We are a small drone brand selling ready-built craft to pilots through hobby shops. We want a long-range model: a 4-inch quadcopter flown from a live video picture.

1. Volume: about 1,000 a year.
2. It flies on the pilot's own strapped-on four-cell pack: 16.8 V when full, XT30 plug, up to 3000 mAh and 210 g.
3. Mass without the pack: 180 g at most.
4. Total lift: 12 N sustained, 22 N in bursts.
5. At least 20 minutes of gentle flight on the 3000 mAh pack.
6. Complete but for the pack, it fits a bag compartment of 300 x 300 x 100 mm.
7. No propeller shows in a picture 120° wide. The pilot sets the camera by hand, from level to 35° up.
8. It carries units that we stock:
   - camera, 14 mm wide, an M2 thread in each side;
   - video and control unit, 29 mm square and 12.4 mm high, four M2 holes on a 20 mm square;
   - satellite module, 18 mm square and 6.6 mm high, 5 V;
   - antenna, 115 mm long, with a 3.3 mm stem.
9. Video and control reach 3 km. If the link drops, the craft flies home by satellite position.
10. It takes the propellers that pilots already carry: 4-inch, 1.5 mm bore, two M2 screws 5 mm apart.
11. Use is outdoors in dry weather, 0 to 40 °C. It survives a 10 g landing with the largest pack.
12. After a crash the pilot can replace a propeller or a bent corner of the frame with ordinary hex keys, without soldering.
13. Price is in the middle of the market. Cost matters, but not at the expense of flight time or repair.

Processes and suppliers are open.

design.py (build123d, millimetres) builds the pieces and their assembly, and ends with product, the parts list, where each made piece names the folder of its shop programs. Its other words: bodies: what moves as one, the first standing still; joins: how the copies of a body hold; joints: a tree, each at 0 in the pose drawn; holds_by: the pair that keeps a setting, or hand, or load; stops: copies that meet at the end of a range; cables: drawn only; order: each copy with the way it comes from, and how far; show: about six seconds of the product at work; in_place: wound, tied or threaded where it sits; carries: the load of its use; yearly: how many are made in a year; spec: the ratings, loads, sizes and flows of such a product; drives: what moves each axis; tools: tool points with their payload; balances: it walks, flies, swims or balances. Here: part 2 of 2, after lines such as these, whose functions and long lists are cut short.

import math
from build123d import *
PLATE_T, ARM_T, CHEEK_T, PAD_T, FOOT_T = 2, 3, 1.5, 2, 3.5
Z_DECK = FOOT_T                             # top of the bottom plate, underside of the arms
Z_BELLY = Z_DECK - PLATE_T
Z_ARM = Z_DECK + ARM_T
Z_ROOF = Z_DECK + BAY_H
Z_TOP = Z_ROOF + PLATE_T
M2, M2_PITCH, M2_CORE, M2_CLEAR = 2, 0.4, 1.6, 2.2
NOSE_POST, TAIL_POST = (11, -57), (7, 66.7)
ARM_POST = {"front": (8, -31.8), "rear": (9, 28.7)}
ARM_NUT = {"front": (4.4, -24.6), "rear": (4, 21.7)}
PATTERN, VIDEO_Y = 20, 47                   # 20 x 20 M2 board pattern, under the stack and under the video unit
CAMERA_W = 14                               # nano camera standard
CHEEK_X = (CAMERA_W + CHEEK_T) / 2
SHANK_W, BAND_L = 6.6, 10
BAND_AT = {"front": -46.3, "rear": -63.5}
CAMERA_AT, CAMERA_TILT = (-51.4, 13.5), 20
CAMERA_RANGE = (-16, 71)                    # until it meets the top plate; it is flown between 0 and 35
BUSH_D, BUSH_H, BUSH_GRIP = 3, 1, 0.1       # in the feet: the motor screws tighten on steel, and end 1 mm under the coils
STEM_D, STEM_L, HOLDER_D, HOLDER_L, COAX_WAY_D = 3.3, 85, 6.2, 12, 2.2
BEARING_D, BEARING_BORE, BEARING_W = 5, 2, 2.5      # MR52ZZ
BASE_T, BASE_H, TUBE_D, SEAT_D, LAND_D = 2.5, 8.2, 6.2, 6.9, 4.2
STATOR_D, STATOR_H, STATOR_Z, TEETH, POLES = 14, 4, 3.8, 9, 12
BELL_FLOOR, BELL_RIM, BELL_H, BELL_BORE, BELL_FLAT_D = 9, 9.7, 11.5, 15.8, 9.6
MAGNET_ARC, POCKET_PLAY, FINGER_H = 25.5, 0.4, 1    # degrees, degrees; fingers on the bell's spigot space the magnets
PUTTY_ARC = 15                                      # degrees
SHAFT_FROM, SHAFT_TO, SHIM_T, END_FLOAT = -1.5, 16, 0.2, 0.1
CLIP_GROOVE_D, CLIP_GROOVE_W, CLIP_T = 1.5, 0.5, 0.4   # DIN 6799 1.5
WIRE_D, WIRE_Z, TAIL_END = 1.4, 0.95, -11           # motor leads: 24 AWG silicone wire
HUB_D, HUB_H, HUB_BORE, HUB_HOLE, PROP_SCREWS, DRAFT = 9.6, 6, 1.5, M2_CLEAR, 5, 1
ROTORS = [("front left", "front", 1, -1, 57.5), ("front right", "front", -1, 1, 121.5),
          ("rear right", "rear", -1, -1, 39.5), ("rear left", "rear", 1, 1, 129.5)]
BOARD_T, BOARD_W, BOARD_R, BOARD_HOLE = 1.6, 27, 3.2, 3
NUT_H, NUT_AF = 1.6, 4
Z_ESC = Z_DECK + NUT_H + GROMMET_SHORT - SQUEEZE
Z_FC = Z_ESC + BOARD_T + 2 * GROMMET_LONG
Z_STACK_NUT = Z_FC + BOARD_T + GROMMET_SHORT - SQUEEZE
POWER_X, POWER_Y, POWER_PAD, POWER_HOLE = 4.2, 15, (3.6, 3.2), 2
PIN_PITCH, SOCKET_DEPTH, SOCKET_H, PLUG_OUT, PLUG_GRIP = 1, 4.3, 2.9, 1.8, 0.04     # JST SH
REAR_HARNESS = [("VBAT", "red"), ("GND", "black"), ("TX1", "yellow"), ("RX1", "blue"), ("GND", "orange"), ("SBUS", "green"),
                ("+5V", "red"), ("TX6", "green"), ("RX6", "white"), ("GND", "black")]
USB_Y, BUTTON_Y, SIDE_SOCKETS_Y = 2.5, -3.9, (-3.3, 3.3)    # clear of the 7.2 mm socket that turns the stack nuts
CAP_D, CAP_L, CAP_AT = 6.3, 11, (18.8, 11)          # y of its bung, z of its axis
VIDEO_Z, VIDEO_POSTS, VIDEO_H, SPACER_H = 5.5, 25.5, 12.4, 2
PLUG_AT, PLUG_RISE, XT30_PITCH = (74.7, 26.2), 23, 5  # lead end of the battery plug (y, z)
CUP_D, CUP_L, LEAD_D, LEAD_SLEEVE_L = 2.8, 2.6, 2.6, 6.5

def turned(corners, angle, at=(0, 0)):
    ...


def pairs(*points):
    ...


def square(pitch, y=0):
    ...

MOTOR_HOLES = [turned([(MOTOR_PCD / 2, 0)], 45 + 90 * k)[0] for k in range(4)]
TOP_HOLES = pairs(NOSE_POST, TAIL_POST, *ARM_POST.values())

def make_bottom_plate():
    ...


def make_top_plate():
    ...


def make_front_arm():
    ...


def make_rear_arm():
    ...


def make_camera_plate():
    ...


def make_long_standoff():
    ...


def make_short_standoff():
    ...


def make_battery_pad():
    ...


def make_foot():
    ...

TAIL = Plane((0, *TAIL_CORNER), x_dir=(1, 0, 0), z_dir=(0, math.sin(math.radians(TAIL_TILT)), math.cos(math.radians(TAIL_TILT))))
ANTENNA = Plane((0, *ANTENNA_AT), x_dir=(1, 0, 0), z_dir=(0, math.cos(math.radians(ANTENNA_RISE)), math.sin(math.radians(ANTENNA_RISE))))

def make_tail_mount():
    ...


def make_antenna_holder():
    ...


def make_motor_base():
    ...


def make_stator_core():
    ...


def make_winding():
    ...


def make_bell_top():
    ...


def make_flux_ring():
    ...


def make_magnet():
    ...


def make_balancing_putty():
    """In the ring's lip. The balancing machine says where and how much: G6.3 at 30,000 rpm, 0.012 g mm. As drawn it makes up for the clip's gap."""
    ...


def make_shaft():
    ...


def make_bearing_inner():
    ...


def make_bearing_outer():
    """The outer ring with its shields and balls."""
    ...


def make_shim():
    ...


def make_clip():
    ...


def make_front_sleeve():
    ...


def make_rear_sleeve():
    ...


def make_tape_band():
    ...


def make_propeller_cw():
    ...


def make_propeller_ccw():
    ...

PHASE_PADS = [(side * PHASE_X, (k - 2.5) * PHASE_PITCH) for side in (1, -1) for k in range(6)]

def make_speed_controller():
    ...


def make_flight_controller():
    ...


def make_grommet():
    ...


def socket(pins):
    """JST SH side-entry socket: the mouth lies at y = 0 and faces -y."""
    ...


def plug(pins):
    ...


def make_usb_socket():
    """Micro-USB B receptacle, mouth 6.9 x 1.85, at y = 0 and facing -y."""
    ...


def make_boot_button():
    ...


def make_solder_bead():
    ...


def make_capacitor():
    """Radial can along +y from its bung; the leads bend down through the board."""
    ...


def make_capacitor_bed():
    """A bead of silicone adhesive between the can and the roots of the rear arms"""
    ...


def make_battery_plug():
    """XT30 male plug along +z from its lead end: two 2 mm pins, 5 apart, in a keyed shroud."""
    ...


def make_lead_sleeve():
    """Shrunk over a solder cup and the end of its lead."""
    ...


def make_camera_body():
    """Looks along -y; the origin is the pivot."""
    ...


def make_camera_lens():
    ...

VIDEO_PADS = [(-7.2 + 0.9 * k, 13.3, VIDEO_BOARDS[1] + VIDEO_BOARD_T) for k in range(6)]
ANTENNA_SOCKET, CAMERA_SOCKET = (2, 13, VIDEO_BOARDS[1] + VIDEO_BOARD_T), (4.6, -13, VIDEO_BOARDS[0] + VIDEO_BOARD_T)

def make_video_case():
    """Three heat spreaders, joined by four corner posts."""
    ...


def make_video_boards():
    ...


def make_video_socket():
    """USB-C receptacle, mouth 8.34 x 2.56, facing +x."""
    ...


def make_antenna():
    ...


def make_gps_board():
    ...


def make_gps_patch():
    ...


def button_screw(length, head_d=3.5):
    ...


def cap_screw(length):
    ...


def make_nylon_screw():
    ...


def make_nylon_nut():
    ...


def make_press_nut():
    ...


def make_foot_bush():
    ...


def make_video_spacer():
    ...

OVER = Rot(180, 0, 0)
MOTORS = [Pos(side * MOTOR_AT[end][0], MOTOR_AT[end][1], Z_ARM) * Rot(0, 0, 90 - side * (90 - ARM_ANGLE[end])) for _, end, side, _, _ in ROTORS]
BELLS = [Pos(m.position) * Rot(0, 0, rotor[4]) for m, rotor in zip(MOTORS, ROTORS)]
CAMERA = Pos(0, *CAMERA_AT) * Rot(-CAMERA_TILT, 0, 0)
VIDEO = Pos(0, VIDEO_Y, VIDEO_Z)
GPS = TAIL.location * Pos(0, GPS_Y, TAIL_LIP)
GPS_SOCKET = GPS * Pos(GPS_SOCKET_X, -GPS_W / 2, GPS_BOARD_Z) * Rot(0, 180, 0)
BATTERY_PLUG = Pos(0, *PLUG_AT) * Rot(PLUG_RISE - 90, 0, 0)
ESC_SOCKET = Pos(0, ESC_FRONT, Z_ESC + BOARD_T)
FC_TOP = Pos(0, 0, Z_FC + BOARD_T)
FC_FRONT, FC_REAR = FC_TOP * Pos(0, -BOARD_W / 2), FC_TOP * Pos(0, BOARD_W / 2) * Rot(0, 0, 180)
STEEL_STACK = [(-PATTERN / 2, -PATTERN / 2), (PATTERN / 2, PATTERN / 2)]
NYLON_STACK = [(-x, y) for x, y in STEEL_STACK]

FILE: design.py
LONG_POSTS, SHORT_POSTS, ARM_NUTS = pairs(NOSE_POST, TAIL_POST), pairs(*ARM_POST.values()), pairs(*ARM_NUT.values())

if __name__ == "__main__":
    front_arm, rear_arm, camera_plate, foot = make_front_arm(), make_rear_arm(), make_camera_plate(), make_foot()
    long_standoff, short_standoff, press_nut, tape_band = make_long_standoff(), make_short_standoff(), make_press_nut(), make_tape_band()
    motor_base, stator_core, winding, bell_top, flux_ring = make_motor_base(), make_stator_core(), make_winding(), make_bell_top(), make_flux_ring()
    magnet, shaft, bearing_inner, bearing_outer, shim, clip = make_magnet(), make_shaft(), make_bearing_inner(), make_bearing_outer(), make_shim(), make_clip()
    front_sleeve, rear_sleeve, propeller_cw, propeller_ccw = make_front_sleeve(), make_rear_sleeve(), make_propeller_cw(), make_propeller_ccw()
    grommet, nylon_nut, nylon_screw, video_spacer, solder_bead = make_grommet(), make_nylon_nut(), make_nylon_screw(), make_video_spacer(), make_solder_bead()
    socket_4, socket_8, plug_8 = socket(4), socket(8), plug(8)
    inner_arm_screw, outer_arm_screw, frame_screw, camera_screw = button_screw(6, 3.9), button_screw(8, 3.9), button_screw(6), button_screw(4)
    stack_screw, video_screw, lead_sleeve = button_screw(16), button_screw(18), make_lead_sleeve()
    motor_screw, propeller_screw, foot_bush, putty = cap_screw(6), cap_screw(8), make_foot_bush(), make_balancing_putty()
    bearing_seats = [m * Pos(0, 0, z) for m in MOTORS for z in (0, BASE_H - BEARING_W)]
    assembly = Compound(children=[
        Pos(0, 0, Z_BELLY) * make_bottom_plate(),  # Bottom plate-1
        Pos(0, 0, Z_ROOF) * make_top_plate(),  # Top plate-1
        Pos(0, 0, Z_TOP) * make_battery_pad(),  # Battery pad-1
        Pos(0, 0, Z_DECK) * front_arm,  # Front arm-1
        Pos(0, 0, Z_ARM) * Rot(0, 180, 0) * front_arm,  # Front arm-2
        Pos(0, 0, Z_DECK) * rear_arm,  # Rear arm-1
        Pos(0, 0, Z_ARM) * Rot(0, 180, 0) * rear_arm,  # Rear arm-2
        *[Plane.YZ.offset(side * CHEEK_X - CHEEK_T / 2).location * camera_plate for side in (1, -1)],  # Camera plate
        *[Pos(x, y, Z_DECK) * long_standoff for x, y in LONG_POSTS],  # Long standoff
        *[Pos(x, y, Z_ARM) * short_standoff for x, y in SHORT_POSTS],  # Short standoff
        *[Pos(x, y, Z_ARM) * press_nut for x, y in ARM_NUTS],  # Press nut
        *[Pos(x, y, Z_BELLY) * OVER * inner_arm_screw for x, y in ARM_NUTS],  # Inner arm screw
        *[Pos(x, y, Z_BELLY) * OVER * outer_arm_screw for x, y in SHORT_POSTS],  # Outer arm screw
        *[Pos(x, y, Z_BELLY) * OVER * frame_screw for x, y in LONG_POSTS],  # Frame screw
        *[Pos(x, y, Z_TOP) * frame_screw for x, y in TOP_HOLES],  # Frame screw
        *[m * Pos(0, 0, -Z_ARM) * foot for m in MOTORS],  # Foot
        *[m * Pos(x, y, -ARM_T - BUSH_H) * foot_bush for m in MOTORS for x, y in MOTOR_HOLES],  # Foot bush
        *[m * Pos(x, y, -ARM_T - BUSH_H) * OVER * motor_screw for m in MOTORS for x, y in MOTOR_HOLES],  # Motor screw
        *[m * motor_base for m in MOTORS],  # Motor base
        *[m * stator_core for m in MOTORS],  # Stator core
        *[m * winding for m in MOTORS],  # Winding
        *[seat * bearing_outer for seat in bearing_seats],  # Bearing outer ring
        *[seat * bearing_inner for seat in bearing_seats],  # Bearing inner ring
        *[b * shaft for b in BELLS],  # Motor shaft
        *[b * bell_top for b in BELLS],  # Bell top
        *[b * flux_ring for b in BELLS],  # Flux ring
        *[b * Rot(0, 0, 360 * k / POLES - MAGNET_ARC / 2) * magnet for b in BELLS for k in range(POLES)],  # Magnet
        *[b * Rot(0, 0, -PUTTY_ARC / 2) * putty for b in BELLS],  # Balancing putty
        *[b * Pos(0, 0, -SHIM_T) * shim for b in BELLS],  # Shim
        *[b * Pos(0, 0, -SHIM_T - CLIP_T) * clip for b in BELLS],  # Shaft clip
        *[b * Pos(0, 0, BELL_H) * propeller_cw for b in BELLS[0::2]],  # Propeller CW
        *[b * Pos(0, 0, BELL_H) * propeller_ccw for b in BELLS[1::2]],  # Propeller CCW
        *[b * Pos(x, y, BELL_H + HUB_H) * propeller_screw for b in BELLS for x, y in pairs((PROP_SCREWS / 2, 0))],  # Propeller screw
        *[m * front_sleeve for m in MOTORS[:2]],  # Front sleeve
        *[m * rear_sleeve for m in MOTORS[2:]],  # Rear sleeve
        *[m * Pos(BAND_AT[rotor[1]], 0) * tape_band for m, rotor in zip(MOTORS, ROTORS)],  # Tape band
        Pos(0, 0, Z_ESC) * make_speed_controller(),  # Speed controller-1
        Pos(0, 0, Z_FC) * make_flight_controller(),  # Flight controller-1
        *[Pos(x, y, Z_ESC) * grommet for x, y in square(PATTERN)],  # Grommet
        *[Pos(x, y, Z_FC + BOARD_T) * OVER * grommet for x, y in square(PATTERN)],  # Grommet
        *[Pos(x, y, Z_BELLY) * OVER * stack_screw for x, y in STEEL_STACK],  # Stack screw
        *[Pos(x, y, Z_DECK + NUT_H) * OVER * nylon_screw for x, y in NYLON_STACK],  # Nylon screw
        *[Pos(x, y, Z_DECK) * nylon_nut for x, y in STEEL_STACK],  # Nylon nut
        *[Pos(x, y, Z_STACK_NUT) * nylon_nut for x, y in square(PATTERN)],  # Nylon nut
        *[Pos(x, y, VIDEO_Z + VIDEO_H) * nylon_nut for x, y in square(PATTERN, VIDEO_Y)],  # Nylon nut
        *[Pos(x, y, Z_ESC + BOARD_T) * solder_bead for x, y in PHASE_PADS + pairs((POWER_X, POWER_Y))],  # Solder joint
        Pos(0, *CAP_AT) * make_capacitor(),  # Capacitor-1
        Pos(0, *CAP_AT) * make_capacitor_bed(),  # Capacitor bed-1
        *[place * socket_8 for place in (ESC_SOCKET, FC_FRONT)],  # Stack socket
        *[place * plug_8 for place in (ESC_SOCKET, FC_FRONT)],  # Stack plug
        FC_REAR * socket(10),  # Rear socket-1
        FC_REAR * plug(10),  # Rear plug-1
        *[FC_TOP * Pos(-BOARD_W / 2, y) * Rot(0, 0, -90) * socket_4 for y in SIDE_SOCKETS_Y],  # Side socket
        FC_TOP * Pos(BOARD_W / 2 + 0.6, USB_Y) * Rot(0, 0, 90) * make_usb_socket(),  # USB socket-1
        FC_TOP * Pos(BOARD_W / 2 - 0.6, BUTTON_Y) * Rot(0, 0, 90) * make_boot_button(),  # Boot button-1
        BATTERY_PLUG * make_battery_plug(),  # Battery plug-1
        BATTERY_PLUG * Pos(XT30_PITCH / 2, 0, -LEAD_SLEEVE_L) * lead_sleeve,  # Red lead sleeve-1
        BATTERY_PLUG * Pos(-XT30_PITCH / 2, 0, -LEAD_SLEEVE_L) * lead_sleeve,  # Black lead sleeve-1
        CAMERA * make_camera_body(),  # Camera body-1
        CAMERA * make_camera_lens(),  # Camera lens-1
        *[CAMERA * Pos(side * (CAMERA_W / 2 + CHEEK_T), 0) * Rot(0, side * 90, 0) * camera_screw for side in (1, -1)],  # Camera screw
        VIDEO * make_video_case(),  # Video case-1
        VIDEO * make_video_boards(),  # Video boards-1
        VIDEO * make_video_socket(),  # Video socket-1
        *[Pos(x, y, Z_DECK) * video_spacer for x, y in square(PATTERN, VIDEO_Y)],  # Video spacer
        *[Pos(x, y, Z_BELLY) * OVER * video_screw for x, y in square(PATTERN, VIDEO_Y)],  # Video screw
        make_tail_mount(),  # Tail mount-1
        make_antenna_holder(),  # Antenna holder-1
        ANTENNA.location * make_antenna(),  # Antenna-1
        GPS * make_gps_board(),  # GPS board-1
        GPS * make_gps_patch(),  # GPS patch-1
        GPS_SOCKET * socket_4,  # GPS socket-1
        GPS_SOCKET * plug(4),  # GPS plug-1
    ])


# ================================================================ product
def copies(name, first, last=None):
    return [f"{name}-{k}" for k in range(first, (last or first) + 1)]


def male(length):
    return [{"male": True, "d": M2, "pitch": M2_PITCH, "from": [0, 0, 0], "to": [0, 0, -length]}]


def female(a, b):
    return {"male": False, "d": M2, "pitch": M2_PITCH, "from": list(a), "to": list(b)}


def made(folder, material, finish, **more):
    return {"folder": folder, "material": material, "finish": finish, **more}


def bought(name, material, finish, grams, **more):
    return {"bought": name, "material": material, "finish": finish, "grams": grams, **more}


def way(place, x, y, z):
    """A direction given in a copy's own coordinates."""
    return list((place * Pos(x, y, z)).position - place.position)


def spot(place, x, y, z):
    return (place * Pos(x, y, z)).position


def cable(d, finish, points, first=None, last=None, start_on="frame"):
    """A cable through points; it leaves along first and arrives along last."""
    p = [Vector(*q) for q in points]
    chords = [(b - a).normalized() for a, b in zip(p, p[1:])]
    lengths = [(b - a).length for a, b in zip(p, p[1:])]
    ways = [Vector(*first) if first else chords[0], *((a * lb + b * la).normalized() for a, b, la, lb in zip(chords, chords[1:], lengths, lengths[1:]))]
    ways.append(Vector(*last) if last else chords[-1] * 2 * chords[-1].dot(ways[-1]) - ways[-1])
    return {"d": d, "finish": finish, "through": [[start_on if k == 0 else "frame", list(q), list(w.normalized())] for k, (q, w) in enumerate(zip(p, ways))]}


# Supply rails
#   VBAT  14.8 V nominal, 16.8 V full, 26 A at full throttle, 48 A in bursts: 4S pack > XT30 > two 18 AWG leads > speed controller,
#         with a 220 uF polymer capacitor and an 18 V surge diode across its pads
#   VBAT  0.7 A: stack harness > flight controller > rear harness > video unit, which feeds the camera through its coaxial bundle
#   12 V  10 mA from the speed controller's regulator: gate drivers; the gates bear 20 V, and each has a 10 ohm resistor
#   5 V   1 A from the flight controller's step-down converter: GPS module, side sockets, 3.3 V regulator
#   3.3 V 0.15 A: processor, gyro, log memory and S.Bus inverter; the speed controller's processors have a converter of their own
# Each motor: three 24 AWG leads from its channel; position comes from the idle phase, and braking is electrical (no encoder, no brake).
# A channel's 30 V, 35 A transistors have 4 milliohm: the four channels lose 1.4 W at the rated 6.6 A, and 4.6 W at the peak of 12 A.
# GPS module: four wires to a serial port. Control link: S.Bus from the video unit, on the rear harness and through the inverter to a serial port.
# USB: a TVS array guards both data lines at the socket. It feeds the 5 V rail through a diode; a second one, at the converter's inlet, keeps it off VBAT.
# There is no fuse or stop button: the flight controller watches the pack's voltage, the pilot disarms by radio, a lost link starts
# the rescue mode, and pulling the XT30 cuts all power.
CABLES = []
Z_PAD = Z_ESC + BOARD_T
# From the tape band, between the two boards and round the grommet to the pads; left half, from the lead nearest the stack outward.
ROUND_GROMMET = [[turned([(4.7, 0, z)], 175 + 28 * k, (10.3, 11.2))[0] for k, z in enumerate((9.4, 9.5, 9.6, 9.7, 9.6, 9.2))],
                 [(5.9, 11, 10.6), (8.3, 6.6, 10.9), (13.4, 5.1, 9.2)],
                 [(5.1, 11, 11.7), (7.6, 4.6, 11.3), (13.4, 1.9, 9.2)]]
LEAD_WAYS = {"front": [[(12.6, -22.2, 8), (7.4, -16.6, 8.9)], [(12, -23.6, 8.4), (6.8, -17, 10.1)], [(11.4, -25, 8.8), (6.2, -17.8, 11.4)]],
             "rear": [[(15, 20.9, 7.8), (8.2, 16.6, 8.9)], [(14, 22, 8), (7.7, 16.9, 10.2)], [(13, 23, 8.4), (7.3, 17.4, 11.5)]]}
for motor, (_, end, side, _, _) in zip(MOTORS, ROTORS):
    for k, approach, bend in zip((1, 0, -1), LEAD_WAYS[end], ROUND_GROMMET):
        aft = -1 if end == "front" else 1
        across, points = -k * WIRE_D * side * aft, approach + [(x, aft * y, z) for x, y, z in bend]
        on_arm = [spot(motor, u, across, WIRE_Z) for u in (TAIL_END, BAND_AT[end] + BAND_L, BAND_AT[end] - BAND_L / 2 + 1, BAND_AT[end] - BAND_L / 2 - 0.5)]
        CABLES.append(cable(WIRE_D, "black rubber", on_arm + [(side * x, y, z) for x, y, z in points]))
for side, colour, x in ((1, "red plastic", 4.4), (-1, "black rubber", 1.4)):
    cup, sleeve = (spot(BATTERY_PLUG, side * XT30_PITCH / 2, 0, -length) for length in (CUP_L, LEAD_SLEEVE_L))
    CABLES.append(cable(LEAD_D, colour, [cup, sleeve, (0.2 + side * 1.6, 63.5, 21.3), (0.6 + side * 1.5, 58, 19.7), (x, 50, 19.4), (x, 40, 19.4), (1.5 + side * 3.1, 32, 19.2),
                                         (side * 4.7, 24, 15.4), (side * POWER_X, POWER_Y + 0.6, Z_PAD + 1.4)], first=way(BATTERY_PLUG, 0, 0, -1)))
SIGNAL_D, COLOURS = 0.7, ["red", "red", "white", "green", "yellow", "blue", "black", "black"]
for k, colour in enumerate(COLOURS):                        # stack harness: VBAT and ground twice, four two-way motor signals
    a, b = (spot(place, (3.5 - k) * PIN_PITCH, -PLUG_OUT, SOCKET_H / 2) for place in (ESC_SOCKET, FC_FRONT))
    bow = (b.Z - a.Z) / 2
    CABLES.append(cable(SIGNAL_D, f"{colour} plastic", [a, a + Vector(0, -bow, bow), a + Vector(0, -0.5, 2 * bow - 0.2), b], (0, -1, 0), (0, 1, 0)))
for k, (_, colour) in enumerate(REAR_HARNESS):              # flat under the top plate: six wires to the video unit, four to the GPS module
    start, x, z = spot(FC_REAR, (4.5 - k) * PIN_PITCH, -PLUG_OUT, SOCKET_H / 2), -6.9 + 0.75 * k, Z_ROOF - 0.4
    run = [start, ((start.X + x) / 2, 21.5, 19), (x, 28, z - 0.3), (x, 36, z - 0.1)]
    if k < 6:
        pad = spot(VIDEO * Pos(VIDEO_PADS[k]), 0, 0, 0.3)
        CABLES.append(cable(SIGNAL_D, f"{colour} plastic", run + [(x, 48, 18.8), (pad.X, 56.6, 18.8), (pad.X, 59.4, 17.8), pad], (0, 1, 0), (0, 0, -1)))
    else:
        pin = spot(GPS_SOCKET, (7.5 - k) * PIN_PITCH, -PLUG_OUT, SOCKET_H / 2)
        CABLES.append(cable(SIGNAL_D, f"{colour} plastic", run + [(x - 0.4, 44, z - 0.3), (x - 2.2, 53, 20.1), (x - 2.4, 61, 18.9), (x - 0.5, 66, 15.4), pin], (0, 1, 0), TAIL.y_dir))
# The camera's coaxial bundle has a bow for its whole tilt, from stop to stop, and lies low enough over the stack for a battery strap to pass under the top plate.
CABLES.append(cable(1.4, "black rubber", [spot(CAMERA, 0, 5, -2), (4, -38, 7.5), (4, -34.2, 7.5), (-1.6, -27.5, 9.4), (-4.6, -25.3, 13.3), (-4.6, -20, 18.7), (1.6, -10, 19),
                                          (4.6, 3, 19), (6.4, 14, 18.8), (7.6, 21.5, 16.4), (5.8, 27, 12.2), spot(VIDEO * Pos(CAMERA_SOCKET), 0, -1, 0.8)], way(CAMERA, 0, 1, 0), start_on="camera"))
CABLES.append(cable(1.4, "black rubber", [ANTENNA.from_local_coords((0, 0, -HOLDER_L)), (0.6, 72.5, 17), (1.6, 66, 16.4), spot(VIDEO * Pos(ANTENNA_SOCKET), 0, 1, 1.1)],
                    -ANTENNA.z_dir))                        # antenna lead

CARBON, ROSE, RED, BLACK, WHITE = "#26272a anodised", "#f6c4c0 anodised", "#e8181c plastic", "black plastic", "#efe9d8 plastic"
CAMERA_UNIT, VIDEO_UNIT = "Caddx Nebula Nano V2 camera 14 x 14", "Caddx Vista digital video and control unit 7.4 to 26.4 V 5 W"
GPS_UNIT, STATOR_UNIT, BEARING_UNIT = "Beitian BN-180 GPS module 5 V 0.25 W", "wound stator 1404 9N 2750 rpm/V for brushless motor 16.8 V 12 A", "ball bearing MR52ZZ 2x5x2.5"
LOCKED = "with nylon thread-lock patch"     # for every screw that runs in metal
ROTOR_BODIES, MOTOR_JOINS, MOTOR_STEPS = {}, [], []
for n, (name, end, side, turn, _) in enumerate(ROTORS, 1):
    magnets, (low, high) = copies("Magnet", POLES * (n - 1) + 1, POLES * n), (2 * n - 1, 2 * n)
    prop = f"Propeller {'CCW' if turn > 0 else 'CW'}-{(n + 1) // 2}"
    bushes = copies("Foot bush", 4 * n - 3, 4 * n)
    sleeve, arm_copy = f"{end.title()} sleeve-{2 - n % 2}", f"{end.title()} arm-{1 if side > 0 else 2}"
    ROTOR_BODIES[f"{name} rotor"] = [f"{p}-{n}" for p in ("Bell top", "Flux ring", "Balancing putty", "Motor shaft", "Shim", "Shaft clip")] + magnets + [
        prop, *copies("Propeller screw", low, high), *copies("Bearing inner ring", low, high)]
    MOTOR_JOINS += [[f"Stator core-{n}", f"Motor base-{n}", "glue"], [f"Motor shaft-{n}", f"Bell top-{n}", "press"], [f"Flux ring-{n}", f"Bell top-{n}", "glue"],
                    [f"Shaft clip-{n}", f"Motor shaft-{n}", "snap"], [f"Tape band-{n}", arm_copy, "glue"], [f"Balancing putty-{n}", f"Flux ring-{n}", "glue"],
                    *([b, f"Foot-{n}", "press"] for b in bushes),
                    *([m, f"Flux ring-{n}", "glue"] for m in magnets), *([f"Bearing outer ring-{k}", f"Motor base-{n}", "press"] for k in (low, high))]
    MOTOR_STEPS += [
        {"group": f"bell {n}", "steps": [{"put": [f"Bell top-{n}"]}, {"put": [f"Motor shaft-{n}"], "from": [0, 0, -1], "travel": 12},
                                         {"put": [f"Flux ring-{n}"], "from": [0, 0, -1], "travel": 14}, {"put": magnets, "from": [0, 0, -1], "travel": 14},
                                         {"put": [f"Balancing putty-{n}"], "from": [0, 0, -1], "travel": 14}]},     # once the glue has set, on the balancing machine
        {"group": f"motor {n}", "steps": [
            {"put": [f"Motor base-{n}"]},
            {"put": [f"Bearing outer ring-{low}", f"Bearing inner ring-{low}"], "from": [0, 0, -1], "travel": 6},
            {"put": [f"Bearing outer ring-{high}", f"Bearing inner ring-{high}"], "from": [0, 0, 1], "travel": 6},
            {"put": [f"Stator core-{n}", f"Winding-{n}"], "from": [0, 0, 1], "travel": 12},
            {"put": [sleeve], "from": way(MOTORS[n - 1], -1, 0, 0), "travel": 8},
            {"put": [f"@bell {n}"], "from": [0, 0, 1], "travel": 14},
            {"put": [f"Shim-{n}"], "from": [0, 0, -1], "travel": 4},
            {"put": [f"Shaft clip-{n}"], "from": way(BELLS[n - 1], -1, 0, 0), "travel": 12}]},
        {"put": [f"@motor {n}"], "from": [0, 0, 1], "travel": 10},
        {"group": f"foot {n}", "steps": [{"put": [f"Foot-{n}"]}, {"put": bushes, "from": [0, 0, 1], "travel": 5}]},
        {"put": [f"@foot {n}"], "from": [0, 0, -1], "travel": 8},
        {"put": copies("Motor screw", 4 * n - 3, 4 * n), "from": [0, 0, -1], "travel": 10}]


def from_above(names, travel=25):
    return {"put": names, "from": [0, 0, 1], "travel": travel}


def from_below(names, travel=22):
    return {"put": names, "from": [0, 0, -1], "travel": travel}


product = {
    "name": "4-inch long-range FPV quadcopter",
    "yearly": 1000,
    "pieces": {
        "Bottom plate": made("bottom_plate", "aluminium 7075-T6", CARBON),
        "Top plate": made("top_plate", "aluminium 7075-T6", CARBON),
        "Front arm": made("front_arm", "aluminium 7075-T6", CARBON),
        "Rear arm": made("rear_arm", "aluminium 7075-T6", CARBON),
        "Camera plate": made("camera_plate", "aluminium 7075-T6", CARBON),
        "Long standoff": made("long_standoff", "aluminium 6061-T6", "#202022 anodised"),
        "Short standoff": made("short_standoff", "aluminium 6061-T6", "#202022 anodised"),
        "Battery pad": made("battery_pad", "rubber", "black rubber"),
        "Foot": made("foot", "TPU", RED),
        "Tail mount": made("tail_mount", "TPU", BLACK),
        "Antenna holder": made("antenna_holder", "TPU", RED),
        "Motor base": made("motor_base", "aluminium 7075-T6", ROSE),
        "Bell top": made("bell_top", "aluminium 7075-T6", ROSE),
        "Flux ring": made("flux_ring", "free-cutting steel 11SMnPb30", "#f6c4c0 paint"),
        "Motor shaft": made("motor_shaft", "stainless steel 420", "stainless steel"),
        "Propeller CW": made("propeller_cw", "PA6-GF30", "#ff4a40 plastic"),
        "Propeller CCW": made("propeller_ccw", "PA6-GF30", "#ff4a40 plastic"),
        "Speed controller": made("speed_controller", "FR4", BLACK),
        "Flight controller": made("flight_controller", "FR4", BLACK),
        "Stator core": bought(STATOR_UNIT, "electrical steel M270-35A", "#5d6b4a paint", 1.9),
        "Winding": bought(STATOR_UNIT, "copper", "#b5301f paint", 1.4),
        "Magnet": bought("arc magnet N52SH 3.5 x 4 x 1.2", "neodymium", "nickel", 0.12),
        "Balancing putty": bought("epoxy balancing putty", "epoxy", "#3a6fd0 plastic", 0.001),
        "Bearing outer ring": bought(BEARING_UNIT, "bearing steel 100Cr6", "steel", 0.14),
        "Bearing inner ring": bought(BEARING_UNIT, "bearing steel 100Cr6", "steel", 0.06),
        "Shim": bought("shim washer 2 x 3.2 x 0.2", "brass C260", "brass", 0.01),
        "Shaft clip": {"bought": "DIN6799 1.5"},
        "Front sleeve": bought("heat-shrink sleeve 4.8 x 10", "TPE", "black rubber", 0.04),
        "Rear sleeve": bought("heat-shrink sleeve 4.8 x 17", "TPE", "black rubber", 0.06),
        "Red lead sleeve": bought("heat-shrink sleeve 4 x 6.5, red", "TPE", RED, 0.02),
        "Black lead sleeve": bought("heat-shrink sleeve 4 x 6.5, black", "TPE", "black rubber", 0.02),
        "Tape band": bought("acetate cloth tape 10 wide", "fabric", "black fabric", 0.07),
        "Grommet": bought("silicone grommet M2 for 3 mm board holes", "silicone", "black rubber", 0.07),
        "Solder joint": bought("solder SAC305", "tin", "tin", 0.05),
        "Capacitor": bought("polymer capacitor 220 uF 25 V, 20 milliohm, 3 A ripple, 6.3 x 11", "aluminium", BLACK, 0.6),
        "Capacitor bed": bought("neutral-cure RTV silicone adhesive", "silicone", "black rubber", 0.04),
        "Stack socket": bought("JST SH socket SM08B-SRSS", "PA6", WHITE, 0.15),
        "Stack plug": bought("JST SH plug SHR-08V", "PA6", "white plastic", 0.08),
        "Rear socket": bought("JST SH socket SM10B-SRSS", "PA6", WHITE, 0.18),
        "Rear plug": bought("JST SH plug SHR-10V", "PA6", "white plastic", 0.1),
        "Side socket": bought("JST SH socket SM04B-SRSS", "PA6", WHITE, 0.09),
        "USB socket": bought("micro-USB B socket", "stainless steel 304", "nickel", 0.25),
        "Boot button": bought("side push button 4.6 x 2.3, 12 V 50 mA", "PA6", WHITE, 0.05),
        "Battery plug": bought("XT30 male plug 30 A", "PA6", "#ffd21e plastic", 1),
        "Camera body": bought(CAMERA_UNIT, "aluminium", "aluminium", 2.2,
                              threads=[female((s * CAMERA_W / 2, 0, 0), (s * (CAMERA_W / 2 - 3.2), 0, 0)) for s in (1, -1)]),
        "Camera lens": bought(CAMERA_UNIT, "glass", BLACK, 1.3),
        "Video case": bought(VIDEO_UNIT, "aluminium", "aluminium", 12),
        "Video boards": bought(VIDEO_UNIT, "FR4", BLACK, 6.4),
        "Video socket": bought(VIDEO_UNIT, "stainless steel 304", "nickel", 0.6),
        "Antenna": bought("5.8 GHz LHCP antenna, 115 long, with U.FL lead", "ABS", BLACK, 4),
        "GPS board": bought(GPS_UNIT, "FR4", "tin", 1.9),
        "GPS patch": bought(GPS_UNIT, "ceramic", "#e6d8cc plastic", 2.9),
        "GPS socket": bought(GPS_UNIT, "PA6", WHITE, 0.09),
        "GPS plug": bought("JST SH plug SHR-04V", "PA6", "white plastic", 0.05),
        "Inner arm screw": bought(f"button head screw M2x6, head 3.9, {LOCKED}", "steel", "nickel", 0.22, threads=male(6)),
        "Outer arm screw": bought(f"button head screw M2x8, head 3.9, {LOCKED}", "steel", "nickel", 0.26, threads=male(8)),
        "Frame screw": bought(f"button head screw M2x6 {LOCKED}", "steel", "nickel", 0.2, threads=male(6)),

        "Camera screw": bought(f"button head screw M2x4 {LOCKED}", "steel", "nickel", 0.15, threads=male(4)),
        "Stack screw": bought("button head screw M2x16", "steel", "nickel", 0.42, threads=male(16)),
        "Video screw": bought("button head screw M2x18, black", "steel", "blackened steel", 0.45, threads=male(18)),
        "Motor screw": bought(f"socket cap screw M2x6 {LOCKED}", "steel", "blackened steel", 0.28, threads=male(6)),
        "Foot bush": bought("spacer 2.2 x 3 x 1", "stainless steel 304", "stainless steel", 0.03),
        "Propeller screw": bought(f"socket cap screw M2x8 {LOCKED}", "steel", "blackened steel", 0.35, threads=male(8)),
        "Nylon screw": bought("nylon pan head screw M2x14", "PA6", BLACK, 0.06, threads=male(14)),
        "Nylon nut": bought("nylon nut M2", "PA6", BLACK, 0.02, threads=[female((0, 0, 0), (0, 0, NUT_H))]),
        "Press nut": bought("knurled press nut M2", "steel", "blackened steel", 0.2, threads=[female((0, 0, -1.5), (0, 0, 1.5))]),
        "Video spacer": bought("nylon spacer 2.2 x 4.2 x 2", "PA6", BLACK, 0.02),
    },
    "bodies": {"frame": ["Bottom plate-1"], **ROTOR_BODIES, "camera": ["Camera body-1", "Camera lens-1", "Camera screw-1", "Camera screw-2"]},
    "joins": [
        *MOTOR_JOINS,
        *([f"Press nut-{k}", name, "press"] for k, name in enumerate(copies("Front arm", 1, 2) + copies("Rear arm", 1, 2), 1)),
        ["Battery pad-1", "Top plate-1", "glue"],
        ["Capacitor bed-1", "Capacitor-1", "glue"],         # it only rests on the rear arms, which must come out
        ["Antenna-1", "Antenna holder-1", "press"],
        *([f"{colour} lead sleeve-1", "Battery plug-1", "press"] for colour in ("Red", "Black")),       # shrunk on by heat
        *([name, "Speed controller-1", "solder"] for name in copies("Solder joint", 1, 14) + ["Capacitor-1", "Stack socket-1"]),
        *([name, "Flight controller-1", "solder"] for name in ("Stack socket-2", "Rear socket-1", "Side socket-1", "Side socket-2", "USB socket-1", "Boot button-1")),
        *([f"{name} plug-{k}", f"{name} socket-{k}", "press"] for name, k in (("Stack", 1), ("Stack", 2), ("Rear", 1), ("GPS", 1))),
    ],
    "joints": [
        *({"name": name, "type": "hinge", "on": "frame", "moves": f"{name} rotor", "at": list(m.position), "axis": [0, 0, turn]}
          for m, (name, _, _, turn, _) in zip(MOTORS, ROTORS)),
        {"name": "camera tilt", "type": "hinge", "on": "frame", "moves": "camera", "at": [0, *CAMERA_AT], "axis": [-1, 0, 0],
         "range": [a - CAMERA_TILT for a in CAMERA_RANGE], "holds_by": ["Camera screw-1", "Camera plate-1"]},
    ],
    "stops": [{"joint": "camera tilt", "at": a - CAMERA_TILT, "between": [name, "Top plate-1"]} for a, name in zip(CAMERA_RANGE, ("Camera body-1", "Camera lens-1"))],
    # 2750 rpm/V gives 3.5 mN m an ampere: 23 mN m at 6.6 A, 42 mN m at 12 A, and 46,200 rpm unloaded at 16.8 V.
    "drives": [{"joint": name, "by": [f"Stator core-{n}", f"Flux ring-{n}"], "rated": 0.023, "peak": 0.042, "speed": 46200 * 6, "brake": False}
               for n, (name, *_) in enumerate(ROTORS, 1)],
    "tools": [{"on": "Battery pad-1", "at": [0, 0, Z_TOP + PAD_T], "payload_kg": 0.21}],     # the 4S 3000 mAh pack, which the pilot supplies with its strap
    "balances": True,
    "cables": CABLES,
    "order": [
        {"put": ["Bottom plate-1"]},
        from_below(copies("Stack screw", 1, 2)),
        from_above(copies("Nylon nut", 1, 2)),             # drawn tight now, on the bare plate
        *(from_above([name], 6) for name in copies("Front arm", 1, 2) + copies("Rear arm", 1, 2)),
        from_above(copies("Press nut", 1, 4), 6),
        from_below(copies("Inner arm screw", 1, 4)),
        from_above(copies("Short standoff", 1, 4), 6),
        from_below(copies("Outer arm screw", 1, 4)),
        *MOTOR_STEPS,
        {"group": "speed controller", "steps": [{"put": ["Speed controller-1"]}, from_above(["Stack socket-1"], 6), from_above(["Capacitor-1"], 8),
                                                from_below(["Capacitor bed-1"], 6),     # cured on the can, in a jig
                                                from_above(copies("Grommet", 1, 4), 8), from_below(copies("Nylon screw", 1, 2))]},
        from_above(["@speed controller"]),
        from_above(copies("Solder joint", 1, 14), 6),       # melted on where they lie
        {"put": ["Stack plug-1"], "from": [0, -1, 0], "travel": 4},
        {"put": copies("Tape band", 1, 4), "in_place": "wound"},
        {"group": "flight controller", "steps": [
            {"put": ["Flight controller-1"]},
            from_above(["Stack socket-2", "Rear socket-1", "Side socket-1", "Side socket-2", "USB socket-1", "Boot button-1"], 6),
            from_below(copies("Grommet", 5, 8), 8)]},
        from_above(["@flight controller"]),
        from_above(copies("Nylon nut", 3, 6), 8),
        {"put": ["Stack plug-2"], "from": [0, -1, 0], "travel": 6},
        {"put": ["Rear plug-1"], "from": [0, 1, 0], "travel": 6},
        from_below(copies("Video screw", 1, 4)),
        from_above(copies("Video spacer", 1, 4)),
        from_above(["Video case-1", "Video boards-1", "Video socket-1"]),
        from_above(copies("Nylon nut", 7, 10), 8),
        from_above(copies("Long standoff", 1, 4), 6),
        from_below(copies("Frame screw", 1, 4)),
        {"group": "camera", "steps": [{"put": ["Camera body-1", "Camera lens-1"]},
                                      *({"put": [f"{name}-{k}"], "from": [side, 0, 0], "travel": 8} for k, side in ((1, 1), (2, -1)) for name in ("Camera plate", "Camera screw"))]},
        from_above(["@camera"]),
        {"group": "tail", "steps": [{"put": ["Tail mount-1"]}, {"put": ["GPS board-1", "GPS patch-1", "GPS socket-1"], "from": list(-TAIL.z_dir), "travel": 14},
                                    {"put": ["GPS plug-1"], "from": list(-TAIL.y_dir), "travel": 12}]},
        from_above(["@tail"]),
        {"group": "antenna", "steps": [{"put": ["Antenna holder-1"]}, {"put": ["Antenna-1"], "from": list(ANTENNA.z_dir), "travel": 16}]},
        from_above(["@antenna"], 10),
        {"group": "battery plug", "steps": [{"put": ["Battery plug-1"]},
                                            {"put": ["Red lead sleeve-1", "Black lead sleeve-1"], "from": way(BATTERY_PLUG, 0, 0, -1), "travel": 4}]},
        from_above(["@battery plug"], 10),                  # it has hung on its leads since they were soldered, and is only laid in place here
        from_above(["Top plate-1"], 10),
        from_above(copies("Frame screw", 5, 12), 10),
        from_above(["Battery pad-1"], 6),
        from_above(copies("Propeller CW", 1, 2) + copies("Propeller CCW", 1, 2), 10),
        from_above(copies("Propeller screw", 1, 8), 12),
    ],
    "show": [
        {"move": {"camera tilt": -CAMERA_TILT}, "seconds": 0.6},
        {"move": {"camera tilt": 35 - CAMERA_TILT}, "seconds": 0.8},
        {"move": {name: 360 for name, *_ in ROTORS}, "seconds": 1.2},
        {"move": {name: 3240 for name, *_ in ROTORS}, "seconds": 3.4, "steady": True},
    ],
    "carries": [{"on": ["Battery pad-1"], "newtons": 21}],      # that pack in a landing of 10 g
    # Mass without the pack. A propeller lifts 3 N at rated and 5.5 N at peak torque.
    "spec": {"grams": 162, "volts": 16.8, "loads": [{"on": name, "newtons": 5.5, "way": [0, 0, 1]} for name in copies("Motor base", 1, 4)]},
}
